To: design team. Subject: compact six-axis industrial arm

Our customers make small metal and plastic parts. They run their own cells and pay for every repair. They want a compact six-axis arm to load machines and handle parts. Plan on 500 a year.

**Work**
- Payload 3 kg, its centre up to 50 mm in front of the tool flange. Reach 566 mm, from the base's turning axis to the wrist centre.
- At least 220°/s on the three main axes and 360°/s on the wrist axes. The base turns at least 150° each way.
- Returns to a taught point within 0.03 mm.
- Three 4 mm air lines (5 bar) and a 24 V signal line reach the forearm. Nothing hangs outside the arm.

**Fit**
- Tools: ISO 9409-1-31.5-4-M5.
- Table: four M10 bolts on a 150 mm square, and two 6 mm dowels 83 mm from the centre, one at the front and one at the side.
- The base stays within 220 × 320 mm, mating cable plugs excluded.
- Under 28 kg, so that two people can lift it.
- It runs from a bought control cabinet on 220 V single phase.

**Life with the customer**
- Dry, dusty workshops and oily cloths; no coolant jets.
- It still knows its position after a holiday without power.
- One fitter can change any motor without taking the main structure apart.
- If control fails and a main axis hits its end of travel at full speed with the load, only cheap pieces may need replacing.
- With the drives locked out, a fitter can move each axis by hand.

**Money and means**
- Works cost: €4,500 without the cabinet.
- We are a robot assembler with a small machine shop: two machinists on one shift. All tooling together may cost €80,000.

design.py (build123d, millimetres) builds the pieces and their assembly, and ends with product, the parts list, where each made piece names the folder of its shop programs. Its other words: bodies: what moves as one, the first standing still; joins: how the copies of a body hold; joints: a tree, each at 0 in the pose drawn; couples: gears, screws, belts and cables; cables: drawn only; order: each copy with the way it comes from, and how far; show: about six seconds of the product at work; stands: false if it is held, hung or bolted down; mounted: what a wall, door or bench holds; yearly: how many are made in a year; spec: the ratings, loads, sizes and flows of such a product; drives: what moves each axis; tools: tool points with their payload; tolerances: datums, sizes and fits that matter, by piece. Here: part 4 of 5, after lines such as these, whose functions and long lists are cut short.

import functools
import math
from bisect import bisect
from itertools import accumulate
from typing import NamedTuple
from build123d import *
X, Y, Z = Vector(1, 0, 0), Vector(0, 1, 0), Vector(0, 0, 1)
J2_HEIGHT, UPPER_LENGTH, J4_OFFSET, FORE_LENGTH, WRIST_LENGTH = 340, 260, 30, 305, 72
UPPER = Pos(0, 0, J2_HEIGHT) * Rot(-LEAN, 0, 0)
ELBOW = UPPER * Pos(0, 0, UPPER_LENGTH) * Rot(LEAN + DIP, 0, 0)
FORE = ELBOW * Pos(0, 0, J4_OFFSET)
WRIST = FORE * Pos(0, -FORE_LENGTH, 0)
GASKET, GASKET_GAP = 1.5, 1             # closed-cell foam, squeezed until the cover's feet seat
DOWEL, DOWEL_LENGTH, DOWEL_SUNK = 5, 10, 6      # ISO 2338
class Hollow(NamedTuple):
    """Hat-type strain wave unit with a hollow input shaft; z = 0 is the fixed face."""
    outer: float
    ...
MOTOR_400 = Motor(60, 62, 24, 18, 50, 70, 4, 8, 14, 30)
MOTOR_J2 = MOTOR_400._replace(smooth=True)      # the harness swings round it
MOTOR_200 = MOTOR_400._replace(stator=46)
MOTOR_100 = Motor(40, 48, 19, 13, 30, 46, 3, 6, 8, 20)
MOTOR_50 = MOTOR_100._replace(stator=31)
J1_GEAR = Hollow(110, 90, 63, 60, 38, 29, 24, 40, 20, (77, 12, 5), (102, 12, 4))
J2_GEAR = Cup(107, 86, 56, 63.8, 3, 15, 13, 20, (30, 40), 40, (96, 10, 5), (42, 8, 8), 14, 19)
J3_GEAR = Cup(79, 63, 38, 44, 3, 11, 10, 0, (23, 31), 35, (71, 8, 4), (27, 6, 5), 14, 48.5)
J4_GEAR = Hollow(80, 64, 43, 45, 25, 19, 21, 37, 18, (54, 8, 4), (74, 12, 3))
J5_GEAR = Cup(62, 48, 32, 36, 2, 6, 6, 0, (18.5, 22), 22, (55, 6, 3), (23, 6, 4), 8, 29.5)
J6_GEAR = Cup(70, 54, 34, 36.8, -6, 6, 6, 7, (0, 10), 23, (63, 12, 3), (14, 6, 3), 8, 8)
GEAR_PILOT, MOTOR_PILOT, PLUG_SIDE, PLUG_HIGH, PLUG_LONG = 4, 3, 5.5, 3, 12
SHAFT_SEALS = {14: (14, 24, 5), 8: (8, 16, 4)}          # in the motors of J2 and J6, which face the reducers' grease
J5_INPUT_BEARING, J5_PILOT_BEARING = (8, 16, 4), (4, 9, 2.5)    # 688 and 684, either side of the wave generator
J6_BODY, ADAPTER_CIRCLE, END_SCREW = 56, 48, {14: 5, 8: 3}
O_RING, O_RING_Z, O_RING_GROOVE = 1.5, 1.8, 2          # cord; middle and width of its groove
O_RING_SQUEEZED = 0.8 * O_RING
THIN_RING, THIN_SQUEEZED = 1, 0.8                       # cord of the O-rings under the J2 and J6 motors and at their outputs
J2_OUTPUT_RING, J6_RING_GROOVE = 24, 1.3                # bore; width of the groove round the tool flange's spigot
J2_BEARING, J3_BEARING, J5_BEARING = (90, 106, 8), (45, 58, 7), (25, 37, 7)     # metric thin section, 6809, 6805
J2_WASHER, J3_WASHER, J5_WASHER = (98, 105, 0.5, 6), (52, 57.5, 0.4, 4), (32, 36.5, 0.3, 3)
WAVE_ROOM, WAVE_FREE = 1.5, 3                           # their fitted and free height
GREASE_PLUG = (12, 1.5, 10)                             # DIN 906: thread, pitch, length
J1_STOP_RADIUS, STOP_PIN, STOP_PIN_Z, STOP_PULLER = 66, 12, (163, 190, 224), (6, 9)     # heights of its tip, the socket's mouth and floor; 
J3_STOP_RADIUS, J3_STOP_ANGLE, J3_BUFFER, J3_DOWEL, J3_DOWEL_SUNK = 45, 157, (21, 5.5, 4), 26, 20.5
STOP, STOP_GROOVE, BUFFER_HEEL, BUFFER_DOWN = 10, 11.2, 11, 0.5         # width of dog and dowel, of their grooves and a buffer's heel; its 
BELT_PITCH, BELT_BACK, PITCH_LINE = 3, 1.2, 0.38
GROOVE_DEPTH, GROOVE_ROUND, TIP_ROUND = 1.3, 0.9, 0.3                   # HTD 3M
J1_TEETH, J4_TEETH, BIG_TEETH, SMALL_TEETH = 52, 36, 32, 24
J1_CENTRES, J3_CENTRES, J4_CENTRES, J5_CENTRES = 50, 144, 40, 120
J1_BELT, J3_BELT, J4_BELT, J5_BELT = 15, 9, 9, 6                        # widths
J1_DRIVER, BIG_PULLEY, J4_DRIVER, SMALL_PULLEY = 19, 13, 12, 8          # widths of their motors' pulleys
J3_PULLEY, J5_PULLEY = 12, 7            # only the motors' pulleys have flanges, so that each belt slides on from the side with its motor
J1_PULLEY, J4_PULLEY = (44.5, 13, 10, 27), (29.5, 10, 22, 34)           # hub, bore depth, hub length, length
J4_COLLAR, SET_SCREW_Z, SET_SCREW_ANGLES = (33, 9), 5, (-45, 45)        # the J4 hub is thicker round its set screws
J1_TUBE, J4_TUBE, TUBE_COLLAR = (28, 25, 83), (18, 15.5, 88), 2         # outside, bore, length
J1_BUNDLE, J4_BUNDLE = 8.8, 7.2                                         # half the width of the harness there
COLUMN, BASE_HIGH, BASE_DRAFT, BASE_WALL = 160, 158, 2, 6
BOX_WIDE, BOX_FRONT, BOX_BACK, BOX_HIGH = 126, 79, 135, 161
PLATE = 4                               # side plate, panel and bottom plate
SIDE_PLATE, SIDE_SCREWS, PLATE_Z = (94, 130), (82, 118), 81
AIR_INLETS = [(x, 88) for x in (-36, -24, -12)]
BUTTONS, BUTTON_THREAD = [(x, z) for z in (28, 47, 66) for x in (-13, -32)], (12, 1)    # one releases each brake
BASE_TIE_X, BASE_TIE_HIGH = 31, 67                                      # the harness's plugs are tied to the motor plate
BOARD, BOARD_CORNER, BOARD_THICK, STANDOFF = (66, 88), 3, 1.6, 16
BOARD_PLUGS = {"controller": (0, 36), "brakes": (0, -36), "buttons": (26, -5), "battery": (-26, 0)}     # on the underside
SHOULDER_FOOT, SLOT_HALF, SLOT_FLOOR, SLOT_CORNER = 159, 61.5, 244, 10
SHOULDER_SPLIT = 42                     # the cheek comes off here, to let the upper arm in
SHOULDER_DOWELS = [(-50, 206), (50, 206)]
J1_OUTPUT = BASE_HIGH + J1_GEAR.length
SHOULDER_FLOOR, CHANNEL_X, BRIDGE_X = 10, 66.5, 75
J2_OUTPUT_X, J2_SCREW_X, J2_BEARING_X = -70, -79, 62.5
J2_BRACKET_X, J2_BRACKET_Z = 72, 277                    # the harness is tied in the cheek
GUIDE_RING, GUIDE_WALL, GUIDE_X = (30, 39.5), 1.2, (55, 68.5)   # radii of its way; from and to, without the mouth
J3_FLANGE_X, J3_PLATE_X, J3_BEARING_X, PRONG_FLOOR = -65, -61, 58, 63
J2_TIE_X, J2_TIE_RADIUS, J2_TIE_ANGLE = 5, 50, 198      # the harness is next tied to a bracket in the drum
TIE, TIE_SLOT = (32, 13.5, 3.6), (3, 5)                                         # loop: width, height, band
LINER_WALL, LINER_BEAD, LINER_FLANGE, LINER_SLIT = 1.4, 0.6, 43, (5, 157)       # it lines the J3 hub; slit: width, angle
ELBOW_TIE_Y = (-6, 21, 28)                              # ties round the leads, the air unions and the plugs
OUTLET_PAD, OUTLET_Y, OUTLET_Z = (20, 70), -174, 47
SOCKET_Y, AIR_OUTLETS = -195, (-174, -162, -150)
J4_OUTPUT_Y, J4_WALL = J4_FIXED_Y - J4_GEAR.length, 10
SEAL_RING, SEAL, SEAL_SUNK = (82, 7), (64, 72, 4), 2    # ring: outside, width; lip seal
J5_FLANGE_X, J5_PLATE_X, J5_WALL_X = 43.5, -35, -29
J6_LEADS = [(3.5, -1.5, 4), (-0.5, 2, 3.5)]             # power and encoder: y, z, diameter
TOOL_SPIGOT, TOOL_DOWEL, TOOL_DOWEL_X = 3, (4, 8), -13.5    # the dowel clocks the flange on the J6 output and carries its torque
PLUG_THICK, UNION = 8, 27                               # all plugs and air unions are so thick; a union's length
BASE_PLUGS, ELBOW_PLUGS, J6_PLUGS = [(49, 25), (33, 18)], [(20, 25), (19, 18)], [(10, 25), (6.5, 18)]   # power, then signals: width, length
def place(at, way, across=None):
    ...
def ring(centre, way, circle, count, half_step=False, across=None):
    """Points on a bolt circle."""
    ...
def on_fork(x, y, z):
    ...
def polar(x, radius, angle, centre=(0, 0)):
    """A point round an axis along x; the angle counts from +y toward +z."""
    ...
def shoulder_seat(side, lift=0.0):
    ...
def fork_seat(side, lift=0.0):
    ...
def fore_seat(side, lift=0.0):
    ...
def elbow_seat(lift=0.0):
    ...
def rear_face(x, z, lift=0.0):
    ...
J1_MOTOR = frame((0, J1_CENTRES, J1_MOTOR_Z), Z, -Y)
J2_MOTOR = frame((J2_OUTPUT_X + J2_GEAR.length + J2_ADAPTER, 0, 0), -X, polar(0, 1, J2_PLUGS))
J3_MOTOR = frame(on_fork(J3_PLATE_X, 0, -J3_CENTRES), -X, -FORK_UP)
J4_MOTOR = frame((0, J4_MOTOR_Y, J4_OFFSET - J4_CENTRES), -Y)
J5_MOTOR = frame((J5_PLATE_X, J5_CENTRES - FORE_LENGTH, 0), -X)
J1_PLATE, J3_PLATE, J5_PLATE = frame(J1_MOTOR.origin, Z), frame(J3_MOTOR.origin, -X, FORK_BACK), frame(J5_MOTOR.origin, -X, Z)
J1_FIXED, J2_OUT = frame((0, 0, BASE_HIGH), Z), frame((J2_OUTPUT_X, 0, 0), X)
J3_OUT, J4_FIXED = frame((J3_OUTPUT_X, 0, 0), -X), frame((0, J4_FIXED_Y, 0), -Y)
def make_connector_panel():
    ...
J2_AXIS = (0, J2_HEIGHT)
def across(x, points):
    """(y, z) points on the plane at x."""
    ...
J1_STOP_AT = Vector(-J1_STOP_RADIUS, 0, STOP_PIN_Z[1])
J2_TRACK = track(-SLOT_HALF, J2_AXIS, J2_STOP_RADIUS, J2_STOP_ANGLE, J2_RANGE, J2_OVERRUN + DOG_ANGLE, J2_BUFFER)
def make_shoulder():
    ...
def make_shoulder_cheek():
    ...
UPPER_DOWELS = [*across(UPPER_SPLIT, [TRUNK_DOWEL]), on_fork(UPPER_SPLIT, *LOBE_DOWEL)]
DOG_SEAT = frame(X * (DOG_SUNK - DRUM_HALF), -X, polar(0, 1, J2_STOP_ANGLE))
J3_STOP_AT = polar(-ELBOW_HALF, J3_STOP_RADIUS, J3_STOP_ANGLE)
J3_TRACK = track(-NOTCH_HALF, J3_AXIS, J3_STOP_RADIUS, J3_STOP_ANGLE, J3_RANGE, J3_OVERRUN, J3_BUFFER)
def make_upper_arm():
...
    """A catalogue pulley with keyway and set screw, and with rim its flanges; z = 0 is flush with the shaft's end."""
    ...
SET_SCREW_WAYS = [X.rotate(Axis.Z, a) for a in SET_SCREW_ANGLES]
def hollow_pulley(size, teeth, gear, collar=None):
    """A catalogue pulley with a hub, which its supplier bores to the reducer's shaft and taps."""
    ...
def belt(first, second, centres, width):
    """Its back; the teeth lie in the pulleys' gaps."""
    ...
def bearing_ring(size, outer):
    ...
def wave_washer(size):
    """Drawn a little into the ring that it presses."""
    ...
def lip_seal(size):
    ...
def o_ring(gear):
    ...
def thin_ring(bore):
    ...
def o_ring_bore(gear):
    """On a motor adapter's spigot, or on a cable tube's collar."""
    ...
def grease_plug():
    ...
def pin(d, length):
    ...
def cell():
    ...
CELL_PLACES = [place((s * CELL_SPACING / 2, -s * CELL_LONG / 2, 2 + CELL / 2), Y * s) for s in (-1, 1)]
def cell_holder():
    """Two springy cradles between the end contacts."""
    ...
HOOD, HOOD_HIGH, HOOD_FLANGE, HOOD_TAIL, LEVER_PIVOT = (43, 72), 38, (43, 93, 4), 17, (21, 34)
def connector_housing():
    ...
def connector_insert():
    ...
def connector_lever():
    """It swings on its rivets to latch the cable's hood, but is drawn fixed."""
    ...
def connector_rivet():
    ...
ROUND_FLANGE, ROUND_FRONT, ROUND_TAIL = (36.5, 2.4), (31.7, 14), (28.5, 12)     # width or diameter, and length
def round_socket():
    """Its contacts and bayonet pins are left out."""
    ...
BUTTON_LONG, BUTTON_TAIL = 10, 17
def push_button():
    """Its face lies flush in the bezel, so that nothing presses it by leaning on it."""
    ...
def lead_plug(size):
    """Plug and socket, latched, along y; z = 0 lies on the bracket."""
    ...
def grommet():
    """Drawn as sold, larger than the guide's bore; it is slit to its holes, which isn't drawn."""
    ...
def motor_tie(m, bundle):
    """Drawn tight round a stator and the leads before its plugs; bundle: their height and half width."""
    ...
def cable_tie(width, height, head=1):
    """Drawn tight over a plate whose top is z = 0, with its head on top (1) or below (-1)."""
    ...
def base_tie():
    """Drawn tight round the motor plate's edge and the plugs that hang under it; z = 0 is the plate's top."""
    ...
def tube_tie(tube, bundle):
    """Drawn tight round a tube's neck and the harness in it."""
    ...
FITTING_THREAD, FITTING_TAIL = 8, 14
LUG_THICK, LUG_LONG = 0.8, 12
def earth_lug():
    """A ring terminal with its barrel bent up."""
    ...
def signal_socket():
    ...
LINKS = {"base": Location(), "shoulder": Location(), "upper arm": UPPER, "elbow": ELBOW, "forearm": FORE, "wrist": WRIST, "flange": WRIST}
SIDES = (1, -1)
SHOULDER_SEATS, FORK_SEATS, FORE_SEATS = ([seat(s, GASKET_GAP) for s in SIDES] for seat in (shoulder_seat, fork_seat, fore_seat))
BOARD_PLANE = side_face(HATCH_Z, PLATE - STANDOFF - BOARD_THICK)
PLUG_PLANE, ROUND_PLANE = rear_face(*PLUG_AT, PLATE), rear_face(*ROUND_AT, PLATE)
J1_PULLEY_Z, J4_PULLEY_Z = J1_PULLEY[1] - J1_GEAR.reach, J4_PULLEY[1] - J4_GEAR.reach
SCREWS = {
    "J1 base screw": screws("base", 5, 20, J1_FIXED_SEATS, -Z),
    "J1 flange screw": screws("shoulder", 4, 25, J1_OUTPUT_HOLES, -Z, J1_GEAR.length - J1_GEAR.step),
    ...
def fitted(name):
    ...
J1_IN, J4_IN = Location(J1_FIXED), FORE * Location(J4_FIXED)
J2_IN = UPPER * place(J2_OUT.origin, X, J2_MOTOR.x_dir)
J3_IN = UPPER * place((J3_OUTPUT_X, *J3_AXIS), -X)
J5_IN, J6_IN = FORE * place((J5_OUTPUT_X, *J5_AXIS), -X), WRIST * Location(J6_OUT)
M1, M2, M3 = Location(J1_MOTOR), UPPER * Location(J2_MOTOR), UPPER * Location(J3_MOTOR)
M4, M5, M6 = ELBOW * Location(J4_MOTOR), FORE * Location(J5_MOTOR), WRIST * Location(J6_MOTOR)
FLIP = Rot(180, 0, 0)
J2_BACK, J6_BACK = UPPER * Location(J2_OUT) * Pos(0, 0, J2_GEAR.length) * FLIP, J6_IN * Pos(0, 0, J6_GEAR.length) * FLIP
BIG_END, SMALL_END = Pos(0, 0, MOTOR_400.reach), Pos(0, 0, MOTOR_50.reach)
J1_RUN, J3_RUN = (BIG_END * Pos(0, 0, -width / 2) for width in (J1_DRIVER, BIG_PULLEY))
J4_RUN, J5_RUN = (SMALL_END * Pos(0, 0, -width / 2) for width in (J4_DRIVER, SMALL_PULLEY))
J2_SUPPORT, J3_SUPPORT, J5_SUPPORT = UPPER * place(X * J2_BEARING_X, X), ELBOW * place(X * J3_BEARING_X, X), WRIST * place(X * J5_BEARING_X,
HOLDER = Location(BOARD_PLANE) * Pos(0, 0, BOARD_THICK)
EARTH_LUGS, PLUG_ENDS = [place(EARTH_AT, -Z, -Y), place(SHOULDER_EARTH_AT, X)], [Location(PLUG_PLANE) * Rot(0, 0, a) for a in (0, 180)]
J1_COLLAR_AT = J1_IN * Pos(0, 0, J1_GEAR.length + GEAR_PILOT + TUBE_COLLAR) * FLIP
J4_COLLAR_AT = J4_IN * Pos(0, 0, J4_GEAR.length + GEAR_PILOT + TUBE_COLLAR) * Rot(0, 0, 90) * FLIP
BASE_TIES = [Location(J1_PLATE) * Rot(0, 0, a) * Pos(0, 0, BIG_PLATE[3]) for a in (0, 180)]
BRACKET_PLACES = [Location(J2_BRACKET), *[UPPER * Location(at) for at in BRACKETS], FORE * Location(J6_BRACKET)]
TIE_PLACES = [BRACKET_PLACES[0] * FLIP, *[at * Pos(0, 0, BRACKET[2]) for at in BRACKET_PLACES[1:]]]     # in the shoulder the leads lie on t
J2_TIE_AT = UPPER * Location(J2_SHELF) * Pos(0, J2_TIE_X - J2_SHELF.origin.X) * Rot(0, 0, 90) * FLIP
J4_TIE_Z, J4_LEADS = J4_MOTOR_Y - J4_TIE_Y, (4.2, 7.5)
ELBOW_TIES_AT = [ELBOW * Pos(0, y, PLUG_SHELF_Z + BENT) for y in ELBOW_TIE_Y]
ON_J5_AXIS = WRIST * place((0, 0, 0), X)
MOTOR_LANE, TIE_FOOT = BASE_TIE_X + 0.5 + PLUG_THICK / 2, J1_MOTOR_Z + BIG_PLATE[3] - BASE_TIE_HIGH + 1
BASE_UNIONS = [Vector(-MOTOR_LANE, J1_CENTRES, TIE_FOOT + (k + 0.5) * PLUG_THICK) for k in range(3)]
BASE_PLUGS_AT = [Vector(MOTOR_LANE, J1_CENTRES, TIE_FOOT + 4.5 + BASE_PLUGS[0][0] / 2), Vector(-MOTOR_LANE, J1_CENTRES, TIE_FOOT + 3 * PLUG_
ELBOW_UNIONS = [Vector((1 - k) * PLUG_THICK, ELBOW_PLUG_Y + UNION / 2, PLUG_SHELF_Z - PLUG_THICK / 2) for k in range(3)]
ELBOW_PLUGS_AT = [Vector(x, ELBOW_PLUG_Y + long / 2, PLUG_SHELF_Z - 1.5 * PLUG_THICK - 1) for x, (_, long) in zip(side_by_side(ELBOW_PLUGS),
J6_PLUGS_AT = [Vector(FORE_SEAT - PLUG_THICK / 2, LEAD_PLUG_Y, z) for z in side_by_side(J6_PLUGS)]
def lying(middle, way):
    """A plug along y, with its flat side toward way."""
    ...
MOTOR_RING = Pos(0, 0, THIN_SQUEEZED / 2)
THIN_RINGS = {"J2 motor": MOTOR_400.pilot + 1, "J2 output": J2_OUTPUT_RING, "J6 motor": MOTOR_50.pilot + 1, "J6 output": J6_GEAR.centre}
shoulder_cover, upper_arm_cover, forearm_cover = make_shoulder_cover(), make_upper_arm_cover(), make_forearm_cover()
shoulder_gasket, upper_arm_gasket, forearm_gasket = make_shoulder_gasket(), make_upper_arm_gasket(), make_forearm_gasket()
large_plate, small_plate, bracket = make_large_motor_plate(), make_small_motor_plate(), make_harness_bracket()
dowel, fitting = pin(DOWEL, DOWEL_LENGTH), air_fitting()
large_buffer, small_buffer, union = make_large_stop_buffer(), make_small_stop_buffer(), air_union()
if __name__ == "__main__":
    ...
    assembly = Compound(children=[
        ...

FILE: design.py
        Location(BOARD_PLANE) * make_battery_board(),  # Battery board-1
        HOLDER * cell_holder(),  # Cell holder-1
        *[HOLDER * at * cell() for at in CELL_PLACES],  # Cell
        Location(rear_face(0, PLATE_Z)) * make_connector_panel(),  # Connector panel-1
        Location(PLUG_PLANE) * connector_housing(),  # Connector housing-1
        Location(PLUG_PLANE) * connector_insert(),  # Connector insert-1
        *[end * connector_lever() for end in PLUG_ENDS],  # Connector lever
        *[end * place((s * (HOOD[0] / 2 + 4), *LEVER_PIVOT), X * s) * connector_rivet() for end in PLUG_ENDS for s in SIDES],  # Connector rivet
        Location(ROUND_PLANE) * round_socket(),  # Encoder socket-1
        *[Location(rear_face(x, z, PLATE)) * push_button() for x, z in BUTTONS],  # Brake release button
        *[Location(rear_face(x, z, PLATE)) * fitting for x, z in AIR_INLETS],  # Air inlet
        *[at * earth_lug() for at in EARTH_LUGS],  # Earth terminal
        Pos(0, 0, BASE_HIGH) * make_j1_stop_block(),  # J1 stop block-1
        J1_IN * hollow_spline(J1_GEAR),  # J1 circular spline-1
        J1_IN * hollow_flexspline(J1_GEAR),  # J1 flexspline-1
        J1_IN * hollow_wave(J1_GEAR),  # J1 wave generator-1
        J1_IN * Pos(0, 0, J1_PULLEY_Z) * FLIP * hollow_pulley(J1_PULLEY, J1_TEETH, J1_GEAR),  # J1 hollow pulley-1
        J1_COLLAR_AT * make_j1_cable_tube(),  # J1 cable tube-1
        J1_COLLAR_AT * Pos(0, 0, -O_RING_SQUEEZED / 2) * o_ring(J1_GEAR),  # J1 O-ring-1
        J1_COLLAR_AT * Pos(0, 0, TIE_Z) * tube_tie(J1_TUBE, J1_BUNDLE),  # J1 tube tie-1
        *[at * base_tie() for at in BASE_TIES],  # Base tie
        lying(BASE_PLUGS_AT[0], -X) * lead_plug(BASE_PLUGS[0]),  # Base power plug-1
        lying(BASE_PLUGS_AT[1], X) * lead_plug(BASE_PLUGS[1]),  # Base signal plug-1
        *[place(q, Y) * union for q in BASE_UNIONS],  # Base air union
        Location(J1_PLATE) * large_plate,  # Large motor plate-1
        M1 * motor_stator(MOTOR_400),  # J1 stator-1
        M1 * motor_rotor(MOTOR_400),  # J1 rotor-1
        M1 * motor_brake(MOTOR_400),  # J1 brake-1
        M1 * motor_encoder(MOTOR_400),  # J1 encoder-1
        M1 * BIG_END * pulley(BIG_TEETH, J1_DRIVER, MOTOR_400, 0.8),  # J1 motor pulley-1
        M1 * J1_RUN * Rot(0, 0, 90) * belt(BIG_TEETH, J1_TEETH, J1_CENTRES, J1_BELT),  # J1 belt-1
        Location() * make_shoulder(),  # Shoulder-1
        Location() * make_shoulder_cheek(),  # Shoulder cheek-1
        *[place(q, X) * dowel for q in across(SHOULDER_SPLIT - DOWEL_SUNK, SHOULDER_DOWELS)],  # Shoulder dowel
        Pos(J1_STOP_AT.X, 0, STOP_PIN_Z[0]) * make_j1_stop_pin(),  # J1 stop pin-1
        *[Location(at) * large_buffer for at in J2_TRACK.buffers],  # Large stop buffer
        place((0, *J2_AXIS), X) * make_j2_cable_guide(),  # J2 cable guide-1
        *[Location(shoulder_seat(s)) * shoulder_gasket for s in SIDES],  # Shoulder gasket
        *[Location(seat) * shoulder_cover for seat in SHOULDER_SEATS],  # Shoulder cover
        J2_SUPPORT * bearing_ring(J2_BEARING, True),  # J2 bearing outer ring-1
        J2_SUPPORT * bearing_ring(J2_BEARING, False),  # J2 bearing inner ring-1
        J2_SUPPORT * Pos(0, 0, J2_BEARING[2] + WAVE_ROOM) * FLIP * wave_washer(J2_WASHER),  # J2 wave washer-1
        place((J2_OUTPUT_X - GREASE_PLUG[2] - 0.5, *J2_AXIS), -X) * grease_plug(),  # Grease plug-1
        place((J2_OUTPUT_X - THIN_SQUEEZED / 2, *J2_AXIS), X) * thin_ring(THIN_RINGS["J2 output"]),  # J2 output O-ring-1
        UPPER * Location(J2_OUT) * cup_housing(J2_GEAR),  # J2 circular spline-1
        Pos(0, *J2_AXIS) * Location(J2_OUT) * cup_flexspline(J2_GEAR),  # J2 flexspline-1
        J2_IN * cup_wave(J2_GEAR),  # J2 wave generator-1
        J2_BACK * make_j2_motor_adapter(),  # J2 motor adapter-1
        J2_BACK * Pos(0, 0, O_RING_Z) * o_ring(J2_GEAR),  # J2 O-ring-1
        M2 * MOTOR_RING * thin_ring(THIN_RINGS["J2 motor"]),  # J2 motor O-ring-1
        M2 * motor_stator(MOTOR_J2, True),  # J2 stator-1
        M2 * Pos(0, 0, MOTOR_PILOT) * lip_seal(SHAFT_SEALS[MOTOR_400.shaft]),  # J2 shaft seal-1
        M2 * motor_rotor(MOTOR_J2),  # J2 rotor-1
        M2 * motor_brake(MOTOR_J2),  # J2 brake-1
        M2 * motor_encoder(MOTOR_J2),  # J2 encoder-1
        UPPER * Location(J2_SHELF) * make_j2_harness_bracket(),  # J2 harness bracket-1
        J2_TIE_AT * cable_tie(*J2_TIE, -1),  # J2 harness tie-1
        UPPER * make_upper_arm(),  # Upper arm-1
        UPPER * make_upper_arm_cheek(),  # Upper arm cheek-1
        *[UPPER * place(q - X * DOWEL_SUNK, X) * dowel for q in UPPER_DOWELS],  # Upper arm dowel
        *[UPPER * Location(fork_seat(s)) * upper_arm_gasket for s in SIDES],  # Upper arm gasket
        *[UPPER * Location(seat) * upper_arm_cover for seat in FORK_SEATS],  # Upper arm cover
        *[at * bracket for at in BRACKET_PLACES],  # Harness bracket
        *[at * cable_tie(*TIE[:2]) for at in TIE_PLACES[:-1]],  # Cable tie
        UPPER * Location(DOG_SEAT) * make_j2_stop_dog(),  # J2 stop dog-1
        *[UPPER * Location(at) * small_buffer for at in J3_TRACK.buffers],  # Small stop buffer
        J3_SUPPORT * bearing_ring(J3_BEARING, True),  # J3 bearing outer ring-1
        J3_SUPPORT * bearing_ring(J3_BEARING, False),  # J3 bearing inner ring-1
        J3_SUPPORT * Pos(0, 0, J3_BEARING[2] + WAVE_ROOM) * FLIP * wave_washer(J3_WASHER),  # J3 wave washer-1
        J3_IN * cup_housing(J3_GEAR),  # J3 circular spline-1
        ELBOW * Location(J3_OUT) * cup_flexspline(J3_GEAR),  # J3 flexspline-1
        J3_IN * cup_wave(J3_GEAR),  # J3 wave generator-1
        UPPER * Location(J3_PLATE) * large_plate,  # Large motor plate-2
        M3 * motor_stator(MOTOR_200),  # J3 stator-1
        M3 * motor_rotor(MOTOR_200),  # J3 rotor-1
        M3 * motor_brake(MOTOR_200),  # J3 brake-1
        M3 * motor_encoder(MOTOR_200),  # J3 encoder-1
        M3 * BIG_END * pulley(BIG_TEETH, BIG_PULLEY, MOTOR_200, 0.8),  # Large pulley-1
        J3_IN * Pos(0, 0, J3_GEAR.reach) * pulley(BIG_TEETH, J3_PULLEY, MOTOR_200),  # J3 input pulley-1
        M3 * J3_RUN * Rot(0, 0, -90) * belt(BIG_TEETH, BIG_TEETH, J3_CENTRES, J3_BELT),  # J3 belt-1
        ELBOW * make_elbow_housing(),  # Elbow housing-1
        ELBOW * place(CLAMP_RING_AT, X) * make_clamp_ring(),  # Clamp ring-1
        ELBOW * Location(elbow_seat()) * make_elbow_gasket(),  # Elbow gasket-1
        ELBOW * Location(elbow_seat(GASKET_GAP)) * make_elbow_cover(),  # Elbow cover-1
        ELBOW * place(J3_STOP_AT + X * J3_DOWEL_SUNK, -X) * pin(STOP, J3_DOWEL),  # J3 stop dowel-1
        ELBOW * place((0, 0, 0), X, polar(0, 1, LINER_SLIT[1])) * make_j3_hub_liner(),  # J3 hub liner-1
        ELBOW * Location(PLUG_SHELF) * make_plug_bracket(),  # Plug bracket-1
        ELBOW_TIES_AT[0] * cable_tie(*ELBOW_TIES[0]),  # Elbow harness tie-1
        ELBOW_TIES_AT[1] * cable_tie(*ELBOW_TIES[1]),  # Elbow union tie-1
        ELBOW_TIES_AT[2] * cable_tie(*ELBOW_TIES[2]),  # Elbow plug tie-1
        *[ELBOW * place(q, Y) * union for q in ELBOW_UNIONS],  # Elbow air union
        ELBOW * lying(ELBOW_PLUGS_AT[0], Z) * lead_plug(ELBOW_PLUGS[0]),  # Elbow power plug-1
        ELBOW * lying(ELBOW_PLUGS_AT[1], Z) * lead_plug(ELBOW_PLUGS[1]),  # Elbow signal plug-1
        J4_IN * hollow_spline(J4_GEAR),  # J4 circular spline-1
        J4_IN * hollow_flexspline(J4_GEAR),  # J4 flexspline-1
        J4_IN * hollow_wave(J4_GEAR),  # J4 wave generator-1
        J4_IN * Pos(0, 0, J4_PULLEY_Z) * FLIP * hollow_pulley(J4_PULLEY, J4_TEETH, J4_GEAR, J4_COLLAR),  # J4 hollow pulley-1
        J4_COLLAR_AT * make_j4_cable_tube(),  # J4 cable tube-1
        J4_COLLAR_AT * Pos(0, 0, -O_RING_SQUEEZED / 2) * o_ring(J4_GEAR),  # J4 O-ring-1
        J4_COLLAR_AT * Pos(0, 0, TIE_Z) * tube_tie(J4_TUBE, J4_BUNDLE),  # J4 tube tie-1
        M4 * small_plate,  # Small motor plate-1
        M4 * motor_stator(MOTOR_100),  # J4 stator-1
        M4 * motor_rotor(MOTOR_100),  # J4 rotor-1
        M4 * motor_brake(MOTOR_100),  # J4 brake-1
        M4 * motor_encoder(MOTOR_100),  # J4 encoder-1
        M4 * Pos(0, 0, J4_TIE_Z) * motor_tie(MOTOR_100, J4_LEADS),  # J4 motor tie-1
        M4 * SMALL_END * pulley(SMALL_TEETH, J4_DRIVER, MOTOR_100, 0.8),  # J4 motor pulley-1
        M4 * J4_RUN * Rot(0, 0, 180) * belt(SMALL_TEETH, J4_TEETH, J4_CENTRES, J4_BELT),  # J4 belt-1
        FORE * make_forearm(),  # Forearm-1
        FORE * place(Y * SEAL_RING_Y, Y) * make_seal_ring(),  # Seal ring-1
        FORE * place(Y * (SEAL_RING_Y - SEAL_SUNK), Y) * lip_seal(SEAL),  # J4 lip seal-1
        *[FORE * Location(fore_seat(s)) * forearm_gasket for s in SIDES],  # Forearm gasket
        *[FORE * Location(seat) * forearm_cover for seat in FORE_SEATS],  # Forearm cover
        *[FORE * Pos(0, y, OUTLET_Z) * fitting for y in AIR_OUTLETS],  # Air outlet
        FORE * Pos(0, SOCKET_Y, OUTLET_Z) * signal_socket(),  # Signal socket-1
        FORE * lying(J6_PLUGS_AT[0], X) * lead_plug(J6_PLUGS[0]),  # J6 power plug-1
        FORE * lying(J6_PLUGS_AT[1], X) * lead_plug(J6_PLUGS[1]),  # J6 encoder plug-1
        TIE_PLACES[-1] * cable_tie(*J6_TIE),  # J6 plug tie-1
        FORE * place((J5_FLANGE_X, *J5_AXIS), -X) * make_wrist_stub(),  # Wrist stub-1
        J5_SUPPORT * bearing_ring(J5_BEARING, True),  # J5 bearing outer ring-1
        J5_SUPPORT * bearing_ring(J5_BEARING, False),  # J5 bearing inner ring-1
        J5_SUPPORT * Pos(0, 0, -WAVE_ROOM) * wave_washer(J5_WASHER),  # J5 wave washer-1
        J5_IN * cup_housing(J5_GEAR),  # J5 circular spline-1
        J5_IN * cup_flexspline(J5_GEAR),  # J5 flexspline-1
        J5_IN * cup_wave(J5_GEAR),  # J5 wave generator-1
        J5_IN * Pos(0, 0, J5_INPUT_Z) * small_bearing(J5_INPUT_BEARING),  # J5 input bearing-1
        J5_IN * Pos(0, 0, J5_PILOT_Z) * small_bearing(J5_PILOT_BEARING),  # J5 pilot bearing-1
        FORE * Location(J5_PLATE) * small_plate,  # Small motor plate-2
        M5 * motor_stator(MOTOR_50),  # J5 stator-1
        M5 * motor_rotor(MOTOR_50),  # J5 rotor-1
        M5 * motor_brake(MOTOR_50),  # J5 brake-1
        M5 * motor_encoder(MOTOR_50),  # J5 encoder-1
        M5 * SMALL_END * pulley(SMALL_TEETH, SMALL_PULLEY, MOTOR_50, 0.8),  # Small pulley-1
        J5_IN * Pos(0, 0, J5_GEAR.reach) * pulley(SMALL_TEETH, J5_PULLEY, MOTOR_50),  # J5 input pulley-1
        M5 * J5_RUN * Rot(0, 0, -90) * belt(SMALL_TEETH, SMALL_TEETH, J5_CENTRES, J5_BELT),  # J5 belt-1
        WRIST * make_wrist_body(),  # Wrist body-1
        ON_J5_AXIS * make_wrist_lead_guide(),  # Wrist lead guide-1
        ON_J5_AXIS * grommet(),  # Wrist grommet-1
        J6_IN * cup_housing(J6_GEAR),  # J6 circular spline-1
        J6_IN * cup_flexspline(J6_GEAR),  # J6 flexspline-1
        J6_IN * cup_wave(J6_GEAR),  # J6 wave generator-1
        J6_BACK * make_j6_motor_adapter(),  # J6 motor adapter-1
        J6_BACK * Pos(0, 0, O_RING_Z) * o_ring(J6_GEAR),  # J6 O-ring-1
        M6 * MOTOR_RING * thin_ring(THIN_RINGS["J6 motor"]),  # J6 motor O-ring-1
        M6 * motor_stator(MOTOR_50, True),  # J6 stator-1
        M6 * Pos(0, 0, MOTOR_PILOT) * lip_seal(SHAFT_SEALS[MOTOR_50.shaft]),  # J6 shaft seal-1
        M6 * motor_rotor(MOTOR_50),  # J6 rotor-1
        M6 * motor_brake(MOTOR_50),  # J6 brake-1
        M6 * motor_encoder(MOTOR_50),  # J6 encoder-1
        J6_IN * FLIP * make_tool_flange(),  # Tool flange-1
        J6_IN * Pos(0, 0, J6_RING_GROOVE / 2) * thin_ring(THIN_RINGS["J6 output"]),  # J6 output O-ring-1
        J6_IN * Pos(TOOL_DOWEL_X, 0, -TOOL_DOWEL_SUNK) * pin(*TOOL_DOWEL),  # Tool flange dowel-1
        *fitted("J1 base screw"),  # J1 base screw
        *fitted("J1 flange screw"),  # J1 flange screw
        *fitted("J1 motor screw"),  # J1 motor screw
        *fitted("J1 plate screw"),  # J1 plate screw
        *fitted("J1 motor set screw"),  # J1 motor set screw
        *fitted("J1 input set screw"),  # J1 input set screw
        *fitted("Stop block screw"),  # Stop block screw
        *fitted("Earth screw"),  # Earth screw
        *fitted("Bottom plate screw"),  # Bottom plate screw
        *fitted("Side plate screw"),  # Side plate screw
        *fitted("Panel screw"),  # Panel screw
        *fitted("Connector screw"),  # Connector screw
        *fitted("Socket screw"),  # Socket screw
        *fitted("Board screw"),  # Board screw
        *fitted("Battery cover screw"),  # Battery cover screw
        *fitted("Shoulder cheek screw"),  # Shoulder cheek screw
        *fitted("Shoulder earth screw"),  # Shoulder earth screw
        *fitted("Shoulder bracket screw"),  # Shoulder bracket screw
        *fitted("J2 buffer screw"),  # J2 buffer screw
        *fitted("J2 output screw"),  # J2 output screw
        *fitted("Shoulder cover screw"),  # Shoulder cover screw
        *fitted("J2 flange screw"),  # J2 flange screw
        *fitted("J2 motor screw"),  # J2 motor screw
        *fitted("J2 bracket screw"),  # J2 bracket screw
        *fitted("Stop dog screw"),  # Stop dog screw
        *fitted("J3 buffer screw"),  # J3 buffer screw
        *fitted("J2 shaft screw, thread lock"),  # J2 shaft screw, thread lock
        *fitted("Upper arm cheek screw"),  # Upper arm cheek screw
        *fitted("Bracket screw"),  # Bracket screw
        *fitted("J3 flange screw"),  # J3 flange screw
        *fitted("J3 motor screw"),  # J3 motor screw
        *fitted("J3 plate screw"),  # J3 plate screw
        *fitted("J3 motor set screw"),  # J3 motor set screw
        *fitted("J3 input set screw"),  # J3 input set screw
        *fitted("Upper arm cover screw"),  # Upper arm cover screw
        *fitted("J3 output screw"),  # J3 output screw
        *fitted("J4 elbow screw"),  # J4 elbow screw
        *fitted("J4 motor screw"),  # J4 motor screw
        *fitted("J4 plate screw"),  # J4 plate screw
        *fitted("J4 motor set screw"),  # J4 motor set screw
        *fitted("J4 input set screw"),  # J4 input set screw
        *fitted("Plug bracket screw"),  # Plug bracket screw
        *fitted("Elbow cover screw"),  # Elbow cover screw
        *fitted("J4 flange screw"),  # J4 flange screw
        *fitted("Seal ring screw"),  # Seal ring screw
        *fitted("J5 flange screw"),  # J5 flange screw
        *fitted("J5 motor screw"),  # J5 motor screw
        *fitted("J5 plate screw"),  # J5 plate screw
        *fitted("J5 motor set screw"),  # J5 motor set screw

        *fitted("J5 input set screw"),  # J5 input set screw
        *fitted("Stub screw"),  # Stub screw
        *fitted("Forearm bracket screw"),  # Forearm bracket screw
        *fitted("Forearm cover screw"),  # Forearm cover screw
        *fitted("J5 output screw"),  # J5 output screw
        *fitted("J6 flange screw"),  # J6 flange screw
        *fitted("J6 adapter screw"),  # J6 adapter screw
        *fitted("J6 motor screw"),  # J6 motor screw
        *fitted("J6 shaft screw, thread lock"),  # J6 shaft screw, thread lock
        *fitted("Tool flange screw"),  # Tool flange screw
    ])


# ================================================================ harness
# The leads lie over one another where they cross; as drawn they share that room
LANE, BEND = 4.3, 3.2                   # cables side by side; bend radius in diameters
# A motor's lead is a braided sleeve of loose ETFE cores, 600 V, made for twisting: phases and earth of 0.5 mm2 (J1 to J3, cores 1.3 across)
# or 0.3 mm2 (J4 to J6, 1.1 across), and a brake pair of 0.2 mm2. An encoder's lead has three screened pairs of 0.1 mm2.
POWER, SMALL_POWER, ENCODER, AIR = (4.5, "orange rubber"), (4, "orange rubber"), (3.5, "green rubber"), (4, "blue plastic")
SIGNAL, EARTH, BUTTON_LEAD = (3.5, "grey rubber"), (2.5, "yellow rubber"), (2, "black rubber")
TAIL_Y, BOARD_LANE = BOX_BACK + PLATE - HOOD_TAIL, BASE_TIE_X + PLUG_THICK + 3.6
# From the J1 tube to the elbow the leads lie in seven rows of two; column 0 is the outer one in the shoulder's cheek.
J2_ROW, J3_ROW, J4_ROW, J5_ROW, J6_ROW, SIGNAL_AT, AIR_AT = 0, 6, 5, 4, 3, (2, 1), [(1, 0), (2, 0), (1, 1)]
MOUTH_X, SWING_X, SWING_ANGLE, SWING_STEP = 83.2, 57, 315, 5.5          # at J2: corners at the guide's mouth and end; angle of the bow, and between its rows
# Each lead turns out of the J3 hub at x, and round to its plug at y and z
ELBOW_LOOPS = {(1, 0): (28, 63, 19), (2, 0): (37, 59, 43), (1, 1): (27, 61, 11), (2, 1): (30, 69, -9),
               (3, 0): (38, 66, -12), (3, 1): (32, 48, 39), (4, 0): (41, 57, 38), (4, 1): (34, 67, 33)}
COIL, COIL_X = 27.5, 53                   # half the width of the J6 leads' coil, and where it lies


def route(kind, *legs):
    """A cable along its legs, each a link and corners on that link, and bent round every corner."""
    d, finish = kind
    links, points = zip(*[(link, (LINKS[link] * Pos(q)).position) for link, marks in legs for q in marks])
    ways = [(b - a).normalized() for a, b in zip(points, points[1:])]
    through = [(links[0], points[0], ways[0])]
    for link, q, u, v in zip(links[1:], points[1:], ways, ways[1:]):
        half, r = math.radians(u.get_angle(v)) / 2, BEND * d
        middle = [(link, q + (v - u).normalized() * r * (1 / math.cos(half) - 1), (u + v).normalized())] if half > 0.5 else []
        through += [(link, q - u * r * math.tan(half), u), *middle, (link, q + v * r * math.tan(half), v)] if half > 0.05 else [(link, q, u)]
    through.append((links[-1], points[-1], ways[-1]))
    return {"d": d, "finish": finish, "through": [[link, [round(c, 2) for c in q], [round(c, 4) for c in way]] for link, q, way in through]}


def lane(k, count):
    return (k - (count - 1) / 2) * LANE


def at_plug(plane, motor, side, lead=0.0):
    return plane.from_local_coords(plug_point(motor, side) + X * lead)


def ends(middle, length, aside=(0, 0, 0)):
    """Where a lead meets the front and the back of a plug or union."""
    return [middle + Vector(aside) + Y * (s * length / 2) for s in (-1, 1)]


def on_socket(k):
    """The tails of the round socket."""
    return ring(ROUND_PLANE.offset(-ROUND_TAIL[1]).origin, Y, 18, 8)[k]


def from_panel(start, x, z):
    """From a tail behind the panel into a lane beside the J1 motor."""
    return [start, start - Y * 11, Vector(x, 84, z)]


def through_j1(row, column, start):
    """From its plug up the J1 tube, and under the shoulder's roof to the bracket in its cheek."""
    x, y, side, out = lane(2 * (1 - column) + row % 2, 4), lane((row + 1) // 2, 4), lane(row, 7), (1 - column) * LANE
    roof, rise, top = SLOT_FLOOR - 9 - out, CHANNEL_X + 3 + out, J2_BRACKET_X + 5.2 + out
    return [("base", [start, (start.X, y, start.Z), (x, y, start.Z)]),
            ("shoulder", [(x, y, roof), (40, side, roof), (rise, side, roof), (rise, side, 254), (top, side, 268), (top + 0.4, side, J2_BRACKET_Z)])]


def through_j2(row, column):
    """Through the guide, and in a free bow to the tie in the drum, which it passes crosswise. As J2 turns, the bow opens and closes.
    Each lead has 104 to 173 there, at least 5 more than it needs at the end of the range."""
    side, out = lane(row, 7), (1 - column) * LANE
    z = J2_HEIGHT - math.sqrt((GUIDE_RING[1] - 2.2 - out) ** 2 - side ** 2)
    x, radius, first = J2_TIE_X - side, J2_TIE_RADIUS - 2.4 - out, SWING_ANGLE + (row - 3) * SWING_STEP
    step = (first - J2_TIE_ANGLE) / 5
    bow = [polar(x, radius / math.cos(math.radians(step)), J2_TIE_ANGLE + k * step) for k in (3, 1)]
    return [("shoulder", [(MOUTH_X + out, side, z), (SWING_X, side, z)]),
            ("upper arm", [polar(x, radius, first), *bow, polar(x, radius / math.cos(math.radians(24)), J2_TIE_ANGLE - 24)])]


def to_trunk(row, column, start):
    return [*through_j1(row, column, start), *through_j2(row, column)]


def through_j3(row, column):
    """Up the trunk, where the rows turn across the link, along the cheek's prong and into the elbow's hub."""
    side, out = lane(row, 7), column * LANE
    x, turned_half = PRONG_FLOOR + 13 + out, Vector(12 - 0.7 * (side + out), 0.7 * (side - out), 0)
    return [("upper arm", [turned_half + (0, -12, 52), on_fork(40 - out, side, -165), on_fork(x - 2 * out + LANE, side, -110), on_fork(x - 2 * out + LANE, side, -lane(column, 2))])]


def in_hub(row, column):
    return (ELBOW.inverse() * UPPER * Pos(through_j3(row, column)[0][1][-1])).position


def to_elbow(row, column, start, end):
    """Out of the J3 hub, back along the elbow and round to its plug. This loop takes J3's swing."""
    hub_at, (x, y, z) = in_hub(row, column), ELBOW_LOOPS[row, column]
    return [*to_trunk(row, column, start), *through_j3(row, column), ("elbow", [(x, hub_at.Y, hub_at.Z), (x, y, z), (end.X, y, end.Z), end])]


def through_j4(slot, start):
    """From its plug through the tie and down the J4 tube, on a ring of seven and its middle."""
    x, z = (5.2 * math.cos(slot * math.tau / 7), 5.2 * math.sin(slot * math.tau / 7)) if slot < 7 else (0, 0)
    return [("elbow", [start, start - Y * 6.5, (x, ELBOW_TIE_Y[0] + 8.5, J4_OFFSET + z)]), ("forearm", [(x, J4_OUTPUT_Y - 28, z)])]


def round_j5(column, start):
    """A lead of the J6 motor: from its plug in the prong, three quarters of a turn round the J5 axis, and into the wrist's guide. The coil takes J5's swing."""
    half, y, (u, v, _) = COIL - column * LANE, -FORE_LENGTH, J6_LEADS[column]
    coil = [(y + 20, half), (y - half, half), (y - half, -half), (y + u, -half)]
    return [("forearm", [start, start - Y * 8, (COIL_X, y + 48, (start.Z + half) / 2), *across(COIL_X, coil)]),
            ("wrist", [(COIL_X, u, v), (plug_point(MOTOR_50, 1).X, u, v)])]


def harness():
    cables = []
    for column, side in enumerate((-1, 1)):
        large, small = (POWER, SMALL_POWER) if side < 0 else (ENCODER, ENCODER)
        x, z = (-BOARD_LANE, TIE_FOOT + 8) if column else (MOTOR_LANE, TIE_FOOT + 2.25)
        front = at_plug(J1_MOTOR, MOTOR_400, side, 30 + column * LANE)
        own = from_panel(on_socket(6) if column else Vector(MOTOR_LANE - 6, TAIL_Y, 65), x, z)
        cables.append(route(large, ("base", [*own, (x, front.Y, z), front, at_plug(J1_MOTOR, MOTOR_400, side)])))
        first = {}
        for k, row in enumerate((J2_ROW, J6_ROW, J5_ROW, J4_ROW, J3_ROW)):
            first[row], back = ends(BASE_PLUGS_AT[column], BASE_PLUGS[column][1], Z * (1.2 * side * lane(k + column, 6)))
            lead = from_panel(on_socket((0, 4, 1, 3, 2)[k]), back.X, back.Z) if column else [(back.X, TAIL_Y, back.Z)]
            cables.append(route(large if row in (J2_ROW, J3_ROW) else small, ("base", [*lead, back])))
        plug = at_plug(J2_MOTOR, MOTOR_J2, side)
        cables.append(route(large, *to_trunk(J2_ROW, column, first[J2_ROW]), ("upper arm", [(26, -22 - column * 2, 44 + column * 7), plug + Z * (20 + column * 6), plug])))
        over = (J2_TIE_X - lane(J3_ROW, 7), -20 - column * 3, 42 + column * 5)
        cables.append(route(large, *to_trunk(J3_ROW, column, first[J3_ROW]), ("upper arm", [over, at_plug(J3_MOTOR, MOTOR_200, side, 30 - column * 9), at_plug(J3_MOTOR, MOTOR_200, side)])))
        hub_at, plug = in_hub(J4_ROW, column), at_plug(J4_MOTOR, MOTOR_100, side, -0.9) - Y * (PLUG_LONG / 2)
        cables.append(route(small, *to_trunk(J4_ROW, column, first[J4_ROW]), *through_j3(J4_ROW, column),
                            ("elbow", [(43, hub_at.Y, hub_at.Z), (plug.X, hub_at.Y, plug.Z), plug])))
        j5, j6 = (ends(ELBOW_PLUGS_AT[column], ELBOW_PLUGS[column][1], X * x) for x in ((0, 5) if column else (4.5, -4.5)))
        cables += [route(small, *to_elbow(row, column, first[row], back)) for row, (_, back) in ((J5_ROW, j5), (J6_ROW, j6))]
        cables.append(route(small, *through_j4((0, 5)[column], j5[0]), ("forearm", [at_plug(J5_MOTOR, MOTOR_50, side, 13), at_plug(J5_MOTOR, MOTOR_50, side)])))
        front, back = ends(J6_PLUGS_AT[column], J6_PLUGS[column][1])
        cables.append(route(small, *through_j4((6, 7)[column], j6[0]), ("forearm", [(back.X, -172, back.Z), back])))
        cables.append(route(small, *round_j5(column, front)))
    for k, (y, (x, z)) in enumerate(zip(AIR_OUTLETS, AIR_INLETS)):
        (first, back), (onward, end) = ends(BASE_UNIONS[k], UNION), ends(ELBOW_UNIONS[(0, 2, 1)[k]], UNION)
        climb = ([(5.5, -158, 18), (0, y, 23)], [(-5.5, -151, 15), (0, y, 23)], [(0, y, 6)])[k]
        cables.append(route(AIR, ("base", [*from_panel(Vector(x, BOX_BACK + PLATE - FITTING_TAIL, z), back.X, back.Z), back])))
        cables.append(route(AIR, *to_elbow(*AIR_AT[k], first, end)))
        cables.append(route(AIR, *through_j4((1, 3, 2)[k], onward), ("forearm", [*climb, (0, y, OUTLET_Z - FITTING_TAIL)])))
    first, back = ends(BASE_PLUGS_AT[1], BASE_PLUGS[1][1], Z * (1.2 * lane(0, 6)))
    (onward, end), over = ends(ELBOW_PLUGS_AT[1], ELBOW_PLUGS[1][1], X * -5), MOTOR_50.frame / 2 + 4.5
    cables.append(route(SIGNAL, ("base", [*from_panel(on_socket(7), back.X, back.Z), back])))
    cables.append(route(SIGNAL, *to_elbow(*SIGNAL_AT, first, end)))
    cables.append(route(SIGNAL, *through_j4(4, onward), ("forearm", [(-12, -156, over), (-7, -176, over), (0, SOCKET_Y, over), (0, SOCKET_Y, OUTLET_Z - 9)])))
    plugs = {name: BOARD_PLANE.from_local_coords((*q, 0)) for name, q in BOARD_PLUGS.items()}
    for plug, z in ((plugs["controller"], 100), (plugs["brakes"], 90)):
        cables.append(route(SIGNAL, ("base", [(BOARD_LANE - 4, TAIL_Y, z), (BOARD_LANE, 100, z), (BOARD_LANE, 22, z), (BOARD_LANE, plug.Y, plug.Z), plug])))
    plug = plugs["battery"]
    cables.append(route(SIGNAL, ("base", [*from_panel(on_socket(5), -BOARD_LANE, plug.Z), (-BOARD_LANE, plug.Y, plug.Z), plug])))
    for k, (x, z) in enumerate(BUTTONS):
        tail, y, plug = Vector(x, BOX_BACK + PLATE - BUTTON_TAIL, z), 113 - 2.5 * k, plugs["buttons"] + Z * (2.5 * k - 10)
        cables.append(route(BUTTON_LEAD, ("base", [tail, (x, y, z), (BOARD_LANE, y, 44 + 2.5 * k), (BOARD_LANE, 66, plug.Z), (BOARD_LANE, plug.Y, plug.Z), plug])))
    lug, upper_lug = ((at * Pos(7.5, 0, LUG_LONG)).position for at in EARTH_LUGS)
    cables.append(route(EARTH, ("base", [(10, TAIL_Y, 105), (10, 106, 105), (-BOARD_LANE, 92, 102), (-BOARD_LANE, 40, 102), (lug.X, lug.Y, 102), lug])))
    (first, back), corner, turn, high = ends(BASE_PLUGS_AT[0], BASE_PLUGS[0][1], Z * 19), lane(3, 4), upper_lug.X + 9, J1_OUTPUT + 26
    cables.append(route(EARTH, ("base", [(back.X, TAIL_Y, back.Z), back])))
    cables.append(route(EARTH, ("base", [first, (first.X, -corner, first.Z), (corner, -corner, first.Z)]),
                        ("shoulder", [(corner, -corner, high), (turn, upper_lug.Y, high), (turn, upper_lug.Y, upper_lug.Z), upper_lug])))
    return cables


# ================================================================ the product
def made(name, material, finish):
    return {name: {"folder": name.lower().replace(" ", "_"), "material": material, "finish": finish}}


def unit(bought, finish, material, grams, *tapped):
    return {"bought": bought, "finish": finish, "material": material, "grams": grams, **({"threads": list(tapped)} if tapped else {})}


def motor_pieces(joint, m, watts, torque, brake, grams, more=""):
    name = f"AC servo motor {watts} W 220 V {torque} N m 3000 rpm, {m.frame} mm frame, short {'round ' * m.smooth}stack, with keyed shaft{more}, 24 V brake {brake} N m and 17-bit absolute encoder"
    return {f"{joint} stator": unit(name, "black paint", "electrical steel", grams[0]),
            f"{joint} rotor": unit(name, "steel", "steel", grams[1], thread(END_SCREW[m.shaft], Z * m.reach, Z * (m.reach - m.shaft / 2 - 5))),
            f"{joint} brake": unit(name, "zinc steel", "steel", grams[2]),
            f"{joint} encoder": unit(name, "black plastic", "PBT-GF30", grams[3]),
            **({f"{joint} shaft seal": unit(name, "black rubber", "rubber NBR", round(m.shaft / 5, 1))} if "oil seal" in more else {})}


def gear_pieces(joint, g, size, ratio, grams):
    hollow = isinstance(g, Hollow)
    name = f"strain wave reducer size {size}, {ratio}:1, {'hollow shaft' if hollow else 'flat cup' if g == J5_GEAR else 'cup'} unit with crossed-roller bearing"
    fixed = threads(g.fixed, 0, 11) if hollow else threads((ADAPTER_CIRCLE, 4, 3, False), g.length, g.length - 7) if g.proud < 0 else []
    return {f"{joint} circular spline": unit(name, "blackened steel", "steel", grams[0], *fixed),
            f"{joint} flexspline": unit(name, "blackened steel", "steel", grams[1], *([] if hollow else threads(g.output, 0, g.tapped))),
            f"{joint} wave generator": unit(name, "steel", "steel", grams[2]),
            **{f"{joint} {which} bearing": unit(name, "steel", "bearing steel", w) for which, w in zip(("input", "pilot"), grams[3:])}}


def bearing_pieces(joint, number, size, grams):
    name = "BEARING 6805" if number == 6805 else f"sealed ball bearing {number} 2RS C3 {size[0]}x{size[1]}x{size[2]}"
    return {f"{joint} bearing {which} ring": unit(name, "steel", "bearing steel", round(grams * share)) for which, share in (("outer", 0.65), ("inner", 0.35))}


def pulley_piece(kind, teeth, width, m, grams):
    at = Z * (-width / 2)
    return unit(f"{kind} timing pulley HTD 3M, {teeth} teeth, {width} wide, bore {m.shaft} with keyway", "aluminium", "aluminium", grams,
                thread(m.screw, at + X * (tip_radius(teeth) - GROOVE_DEPTH), at + X * (m.shaft / 2)))


def hollow_pulley_piece(teeth, boss, g, grams):
    return unit(f"timing pulley HTD 3M, {teeth} teeth, with hub, bore {g.shaft} H7", "aluminium", "aluminium", grams,
                *[thread(3, w * (boss / 2) + Z * SET_SCREW_Z, w * (g.shaft / 2) + Z * SET_SCREW_Z) for w in SET_SCREW_WAYS])


def belt_piece(first, second, centres, width):
    a, b = (t * BELT_PITCH / math.tau for t in (first, second))
    length = BELT_PITCH * round((2 * centres + math.pi * (a + b) + (a - b) ** 2 / centres) / BELT_PITCH)
    return unit(f"timing belt HTD {length}-3M-{width}, 3 mm pitch, glass cord", "black rubber", "rubber CR", round(length * width / 360))


def washer_piece(size, grams):
    return unit("wave washer {}x{}x{}, {} waves".format(*size) + f", free height {WAVE_FREE}", "steel", "spring steel", grams) | {"flexible": True}


def plug_pieces(where, kinds, poles, grams):
    """Plugs for power and for signals are of two families, which don't mate."""
    names = ("keyed in-line power plug and socket with latch, 3 mm pitch, {} poles, 250 V 5 A, 10 A peak, earth first",
             "keyed in-line signal plug and socket with latch, 2 mm pitch, {} poles, 30 V 2 A")
    return {f"{where} {kind} plug": unit(name.format(n), colour, "PA6", g)
            for kind, name, colour, n, g in zip(kinds, names, ("black plastic", "light grey plastic"), poles, grams)}


CAST, BAR, SHEET, WHITE, BLACK = "aluminium A356", "aluminium 6061-T6", "aluminium 5052-H32", "#f2f3f3 paint", "#26282a paint"
CONNECTOR = "heavy-duty bulkhead connector size 10B with two levers, 42 crimp contacts 250 V 10 A and earth"
FITTING = unit("bulkhead fitting M5 for 4 mm air tube, push-in outside and barb inside", "nickel", "brass", 2.5, thread(5, Z * 0, Z * -FITTING_THREAD, True))
STOP_STEEL, SOFT_SHEET = "structural steel S355", "aluminium 3003-H14"
AIR_UNION = unit("straight push-in union for 4 mm air tube, 10 bar", "blue plastic", "PBT-GF30", 1.5)
CABLE_TIE = unit("heat-stabilised cable tie 3.6 x 300", "black plastic", "PA6", 0.7)
BRIGHT = [f"{where} screw" for where in ("Shoulder cheek", "Shoulder cover", "Upper arm cheek", "Upper arm cover", "Elbow cover", "Seal ring", "Forearm cover")]
PIECES = {
    **made("Base", CAST, BLACK), **made("Bottom plate", SHEET, BLACK), **made("Side plate", SHEET, BLACK), **made("Connector panel", SHEET, BLACK),
    **{k: v for name in ("Shoulder", "Shoulder cheek", "Upper arm", "Upper arm cheek", "Elbow housing", "Forearm", "Wrist body") for k, v in made(name, CAST, WHITE).items()},
    **{k: v for link in ("Shoulder", "Upper arm", "Elbow", "Forearm")
       for k, v in (made(f"{link} cover", "ABS", "#f2f3f3 plastic") | made(f"{link} gasket", "foam", "light grey rubber")).items()},
    **made("Battery cover", "ABS", "#26282a plastic"), **made("Battery board", "FR4", "green plastic"), **made("Harness bracket", SHEET, "aluminium"),
    **made("J1 cable tube", "acetal (POM)", "white plastic"), **made("J4 cable tube", "acetal (POM)", "white plastic"),
    **made("J2 motor adapter", BAR, "aluminium"), **made("J6 motor adapter", BAR, "aluminium"), **made("Seal ring", BAR, "aluminium"),
    **made("Wrist stub", "steel C45", "blackened steel"), **made("Tool flange", "steel C45", "blackened steel"),
    **made("Large motor plate", "mild steel S235", "zinc steel"), **made("Small motor plate", "mild steel S235", "zinc steel"),
    **made("Clamp ring", "mild steel S235", "zinc steel"),
    **made("J1 stop pin", STOP_STEEL, "blackened steel"), **made("J1 stop block", STOP_STEEL, "zinc steel"), **made("J2 stop dog", STOP_STEEL, "zinc steel"),
    **made("Large stop buffer", SOFT_SHEET, "aluminium"), **made("Small stop buffer", SOFT_SHEET, "aluminium"),
    **made("J2 harness bracket", SHEET, "aluminium"), **made("Plug bracket", SHEET, "aluminium"),
    **{k: v for name in ("J2 cable guide", "J3 hub liner", "Wrist lead guide") for k, v in made(name, "PA12", "white plastic").items()},
    **motor_pieces("J1", MOTOR_400, 400, 1.27, 1.3, (850, 320, 370, 60)), **gear_pieces("J1", J1_GEAR, 25, 50, (930, 650, 380)),
    **motor_pieces("J2", MOTOR_J2, 400, 1.27, 1.3, (850, 320, 370, 60), ", oil seal"), **gear_pieces("J2", J2_GEAR, 25, 100, (1000, 240, 230)),
    **motor_pieces("J3", MOTOR_200, 200, 0.64, 1.3, (600, 230, 370, 60)), **gear_pieces("J3", J3_GEAR, 17, 100, (490, 100, 120)),
    **motor_pieces("J4", MOTOR_100, 100, 0.32, 0.32, (330, 95, 125, 30)), **gear_pieces("J4", J4_GEAR, 17, 50, (470, 370, 160)),
    **motor_pieces("J5", MOTOR_50, 50, 0.16, 0.32, (220, 60, 125, 30)), **gear_pieces("J5", J5_GEAR, 14, 80, (187, 44, 70, 3, 0.7)),
    **motor_pieces("J6", MOTOR_50, 50, 0.16, 0.32, (220, 60, 125, 30), ", oil seal, flying leads"), **gear_pieces("J6", J6_GEAR, 14, 50, (380, 49, 55)),
    **bearing_pieces("J2", "thin section", J2_BEARING, 110), **bearing_pieces("J3", 6809, J3_BEARING, 40), **bearing_pieces("J5", 6805, J5_BEARING, 22),
    "J1 motor pulley": pulley_piece("flanged", BIG_TEETH, J1_DRIVER, MOTOR_400, 27), "J4 motor pulley": pulley_piece("flanged", SMALL_TEETH, J4_DRIVER, MOTOR_100, 10),
    "Large pulley": pulley_piece("flanged", BIG_TEETH, BIG_PULLEY, MOTOR_200, 19), "Small pulley": pulley_piece("flanged", SMALL_TEETH, SMALL_PULLEY, MOTOR_50, 7),
    "J3 input pulley": pulley_piece("plain", BIG_TEETH, J3_PULLEY, MOTOR_200, 15), "J5 input pulley": pulley_piece("plain", SMALL_TEETH, J5_PULLEY, MOTOR_50, 5.5),
    "J1 hollow pulley": hollow_pulley_piece(J1_TEETH, J1_PULLEY[0], J1_GEAR, 57), "J4 hollow pulley": hollow_pulley_piece(J4_TEETH, J4_COLLAR[0], J4_GEAR, 37),
    "J1 belt": belt_piece(BIG_TEETH, J1_TEETH, J1_CENTRES, J1_BELT), "J3 belt": belt_piece(BIG_TEETH, BIG_TEETH, J3_CENTRES, J3_BELT),
    "J4 belt": belt_piece(SMALL_TEETH, J4_TEETH, J4_CENTRES, J4_BELT), "J5 belt": belt_piece(SMALL_TEETH, SMALL_TEETH, J5_CENTRES, J5_BELT),
    "J2 wave washer": washer_piece(J2_WASHER, 4.4), "J3 wave washer": washer_piece(J3_WASHER, 1.5), "J5 wave washer": washer_piece(J5_WASHER, 0.6),
    "J3 stop dowel": {"bought": f"ISO2338 {STOP}x{J3_DOWEL}"},
    **{f"{joint} O-ring": {"bought": f"ORING {o_ring_bore(g)}x{O_RING}"} for joint, g in (("J1", J1_GEAR), ("J2", J2_GEAR), ("J4", J4_GEAR), ("J6", J6_GEAR))},
    **{f"{where} O-ring": {"bought": f"ORING {bore}x{THIN_RING}"} for where, bore in THIN_RINGS.items()},
    "Grease plug": unit("hexagon socket pipe plug DIN 906 M{}x{}".format(*GREASE_PLUG), "zinc steel", "steel", 7,
                        thread(GREASE_PLUG[0], Z * 0, Z * -GREASE_PLUG[2], True, GREASE_PLUG[1])),
    "J4 lip seal": unit("rotary lip seal {}x{}x{} NBR".format(*SEAL), "black rubber", "rubber NBR", 5),
    "Shoulder dowel": {"bought": f"ISO2338 {DOWEL}x{DOWEL_LENGTH}"}, "Upper arm dowel": {"bought": f"ISO2338 {DOWEL}x{DOWEL_LENGTH}"},
    "Tool flange dowel": {"bought": "ISO2338 {}x{}".format(*TOOL_DOWEL)},
    "Standoff": {"bought": f"STANDOFF M3x{STANDOFF}"},
    "Cell": unit("lithium thionyl chloride cell ER14505 3.6 V 2.4 Ah, not rechargeable", "purple plastic", "steel", 18),
    "Cell holder": unit("board-mounted holder for two AA cells, with spring contacts", "black plastic", "PA6", 7),
    "Connector housing": unit(CONNECTOR, "light grey paint", "aluminium", 70), "Connector insert": unit(CONNECTOR, "light grey plastic", "PC", 90),
    "Connector lever": unit(CONNECTOR, "zinc steel", "steel", 25), "Connector rivet": unit(CONNECTOR, "steel", "steel", 0.2),
    "Encoder socket": unit("circular bayonet flange socket, shell 20, 41 crimp contacts 5 A, keyed", "nickel", "aluminium", 35),
    "Brake release button": unit("flush push button M12, normally open, 36 V 2 A, with leads", "nickel", "brass", 8,
                                 thread(BUTTON_THREAD[0], Z * 0, Z * -BUTTON_LONG, True, BUTTON_THREAD[1])),
    **plug_pieces("Base", ("power", "signal"), (32, 45), (14, 7)), **plug_pieces("Elbow", ("power", "signal"), (12, 24), (6, 4)),
    **plug_pieces("J6", ("power", "encoder"), (6, 8), (3, 1.5)), "Base air union": AIR_UNION, "Elbow air union": AIR_UNION,
    "Wrist grommet": unit("slit sealing insert 15.5 x 10 for a cable gland, two holes, 50 Shore A", "black rubber", "rubber NBR", 2),
    "Air inlet": FITTING, "Air outlet": FITTING,
    "Signal socket": unit("panel socket M8, 8 poles, 30 V 1.5 A, keyed, with a plug-in lead at its back", "nickel", "brass", 10, thread(8, Z * 0, Z * -9, True, 1)),
    **{f"{what} tie": CABLE_TIE for what in ("Cable", "Base", "J1 tube", "J2 harness", "Elbow harness", "Elbow union", "Elbow plug", "J4 motor", "J4 tube", "J6 plug")},
    "Earth terminal": unit("toothed ring terminal M4 for 1.5 mm2", "tin", "copper", 1),
    **{name: {"bought": f"{s.kind} M{s.d}x{s.length}", **({"finish": "zinc steel"} if name in BRIGHT else {})} for name, s in SCREWS.items()},
}
COUNT = {"Standoff": 4, "Cell": 2, "Connector lever": 2, "Connector rivet": 4, "Air inlet": 3, "Air outlet": 3, "Shoulder dowel": 2, "Upper arm dowel": 2,
         "Harness bracket": 4, "Cable tie": 3, "Base tie": 2, "Earth terminal": 2, "Brake release button": len(BUTTONS),
         "Large stop buffer": 2, "Small stop buffer": 2, "Base air union": 3, "Elbow air union": 3,
         **{f"{link} {part}": 2 for link in ("Shoulder", "Upper arm", "Forearm") for part in ("cover", "gasket")},
         **{name: len(s.places) for name, s in SCREWS.items()}}


def copies(*names):
    """All copies of these pieces; a name that ends in its number stands for that copy alone."""
    return [c for n in names for c in ([n] if n[-1].isdigit() else [f"{n}-{k + 1}" for k in range(COUNT.get(n, 1))])]


def case(joint):
    return [name for part in ("stator", "brake", "encoder", "shaft seal") if (name := f"{joint} {part}") in PIECES]


def gear(joint):
    return [name for part in ("circular spline", "flexspline", "wave generator", "input bearing", "pilot bearing") if (name := f"{joint} {part}") in PIECES]
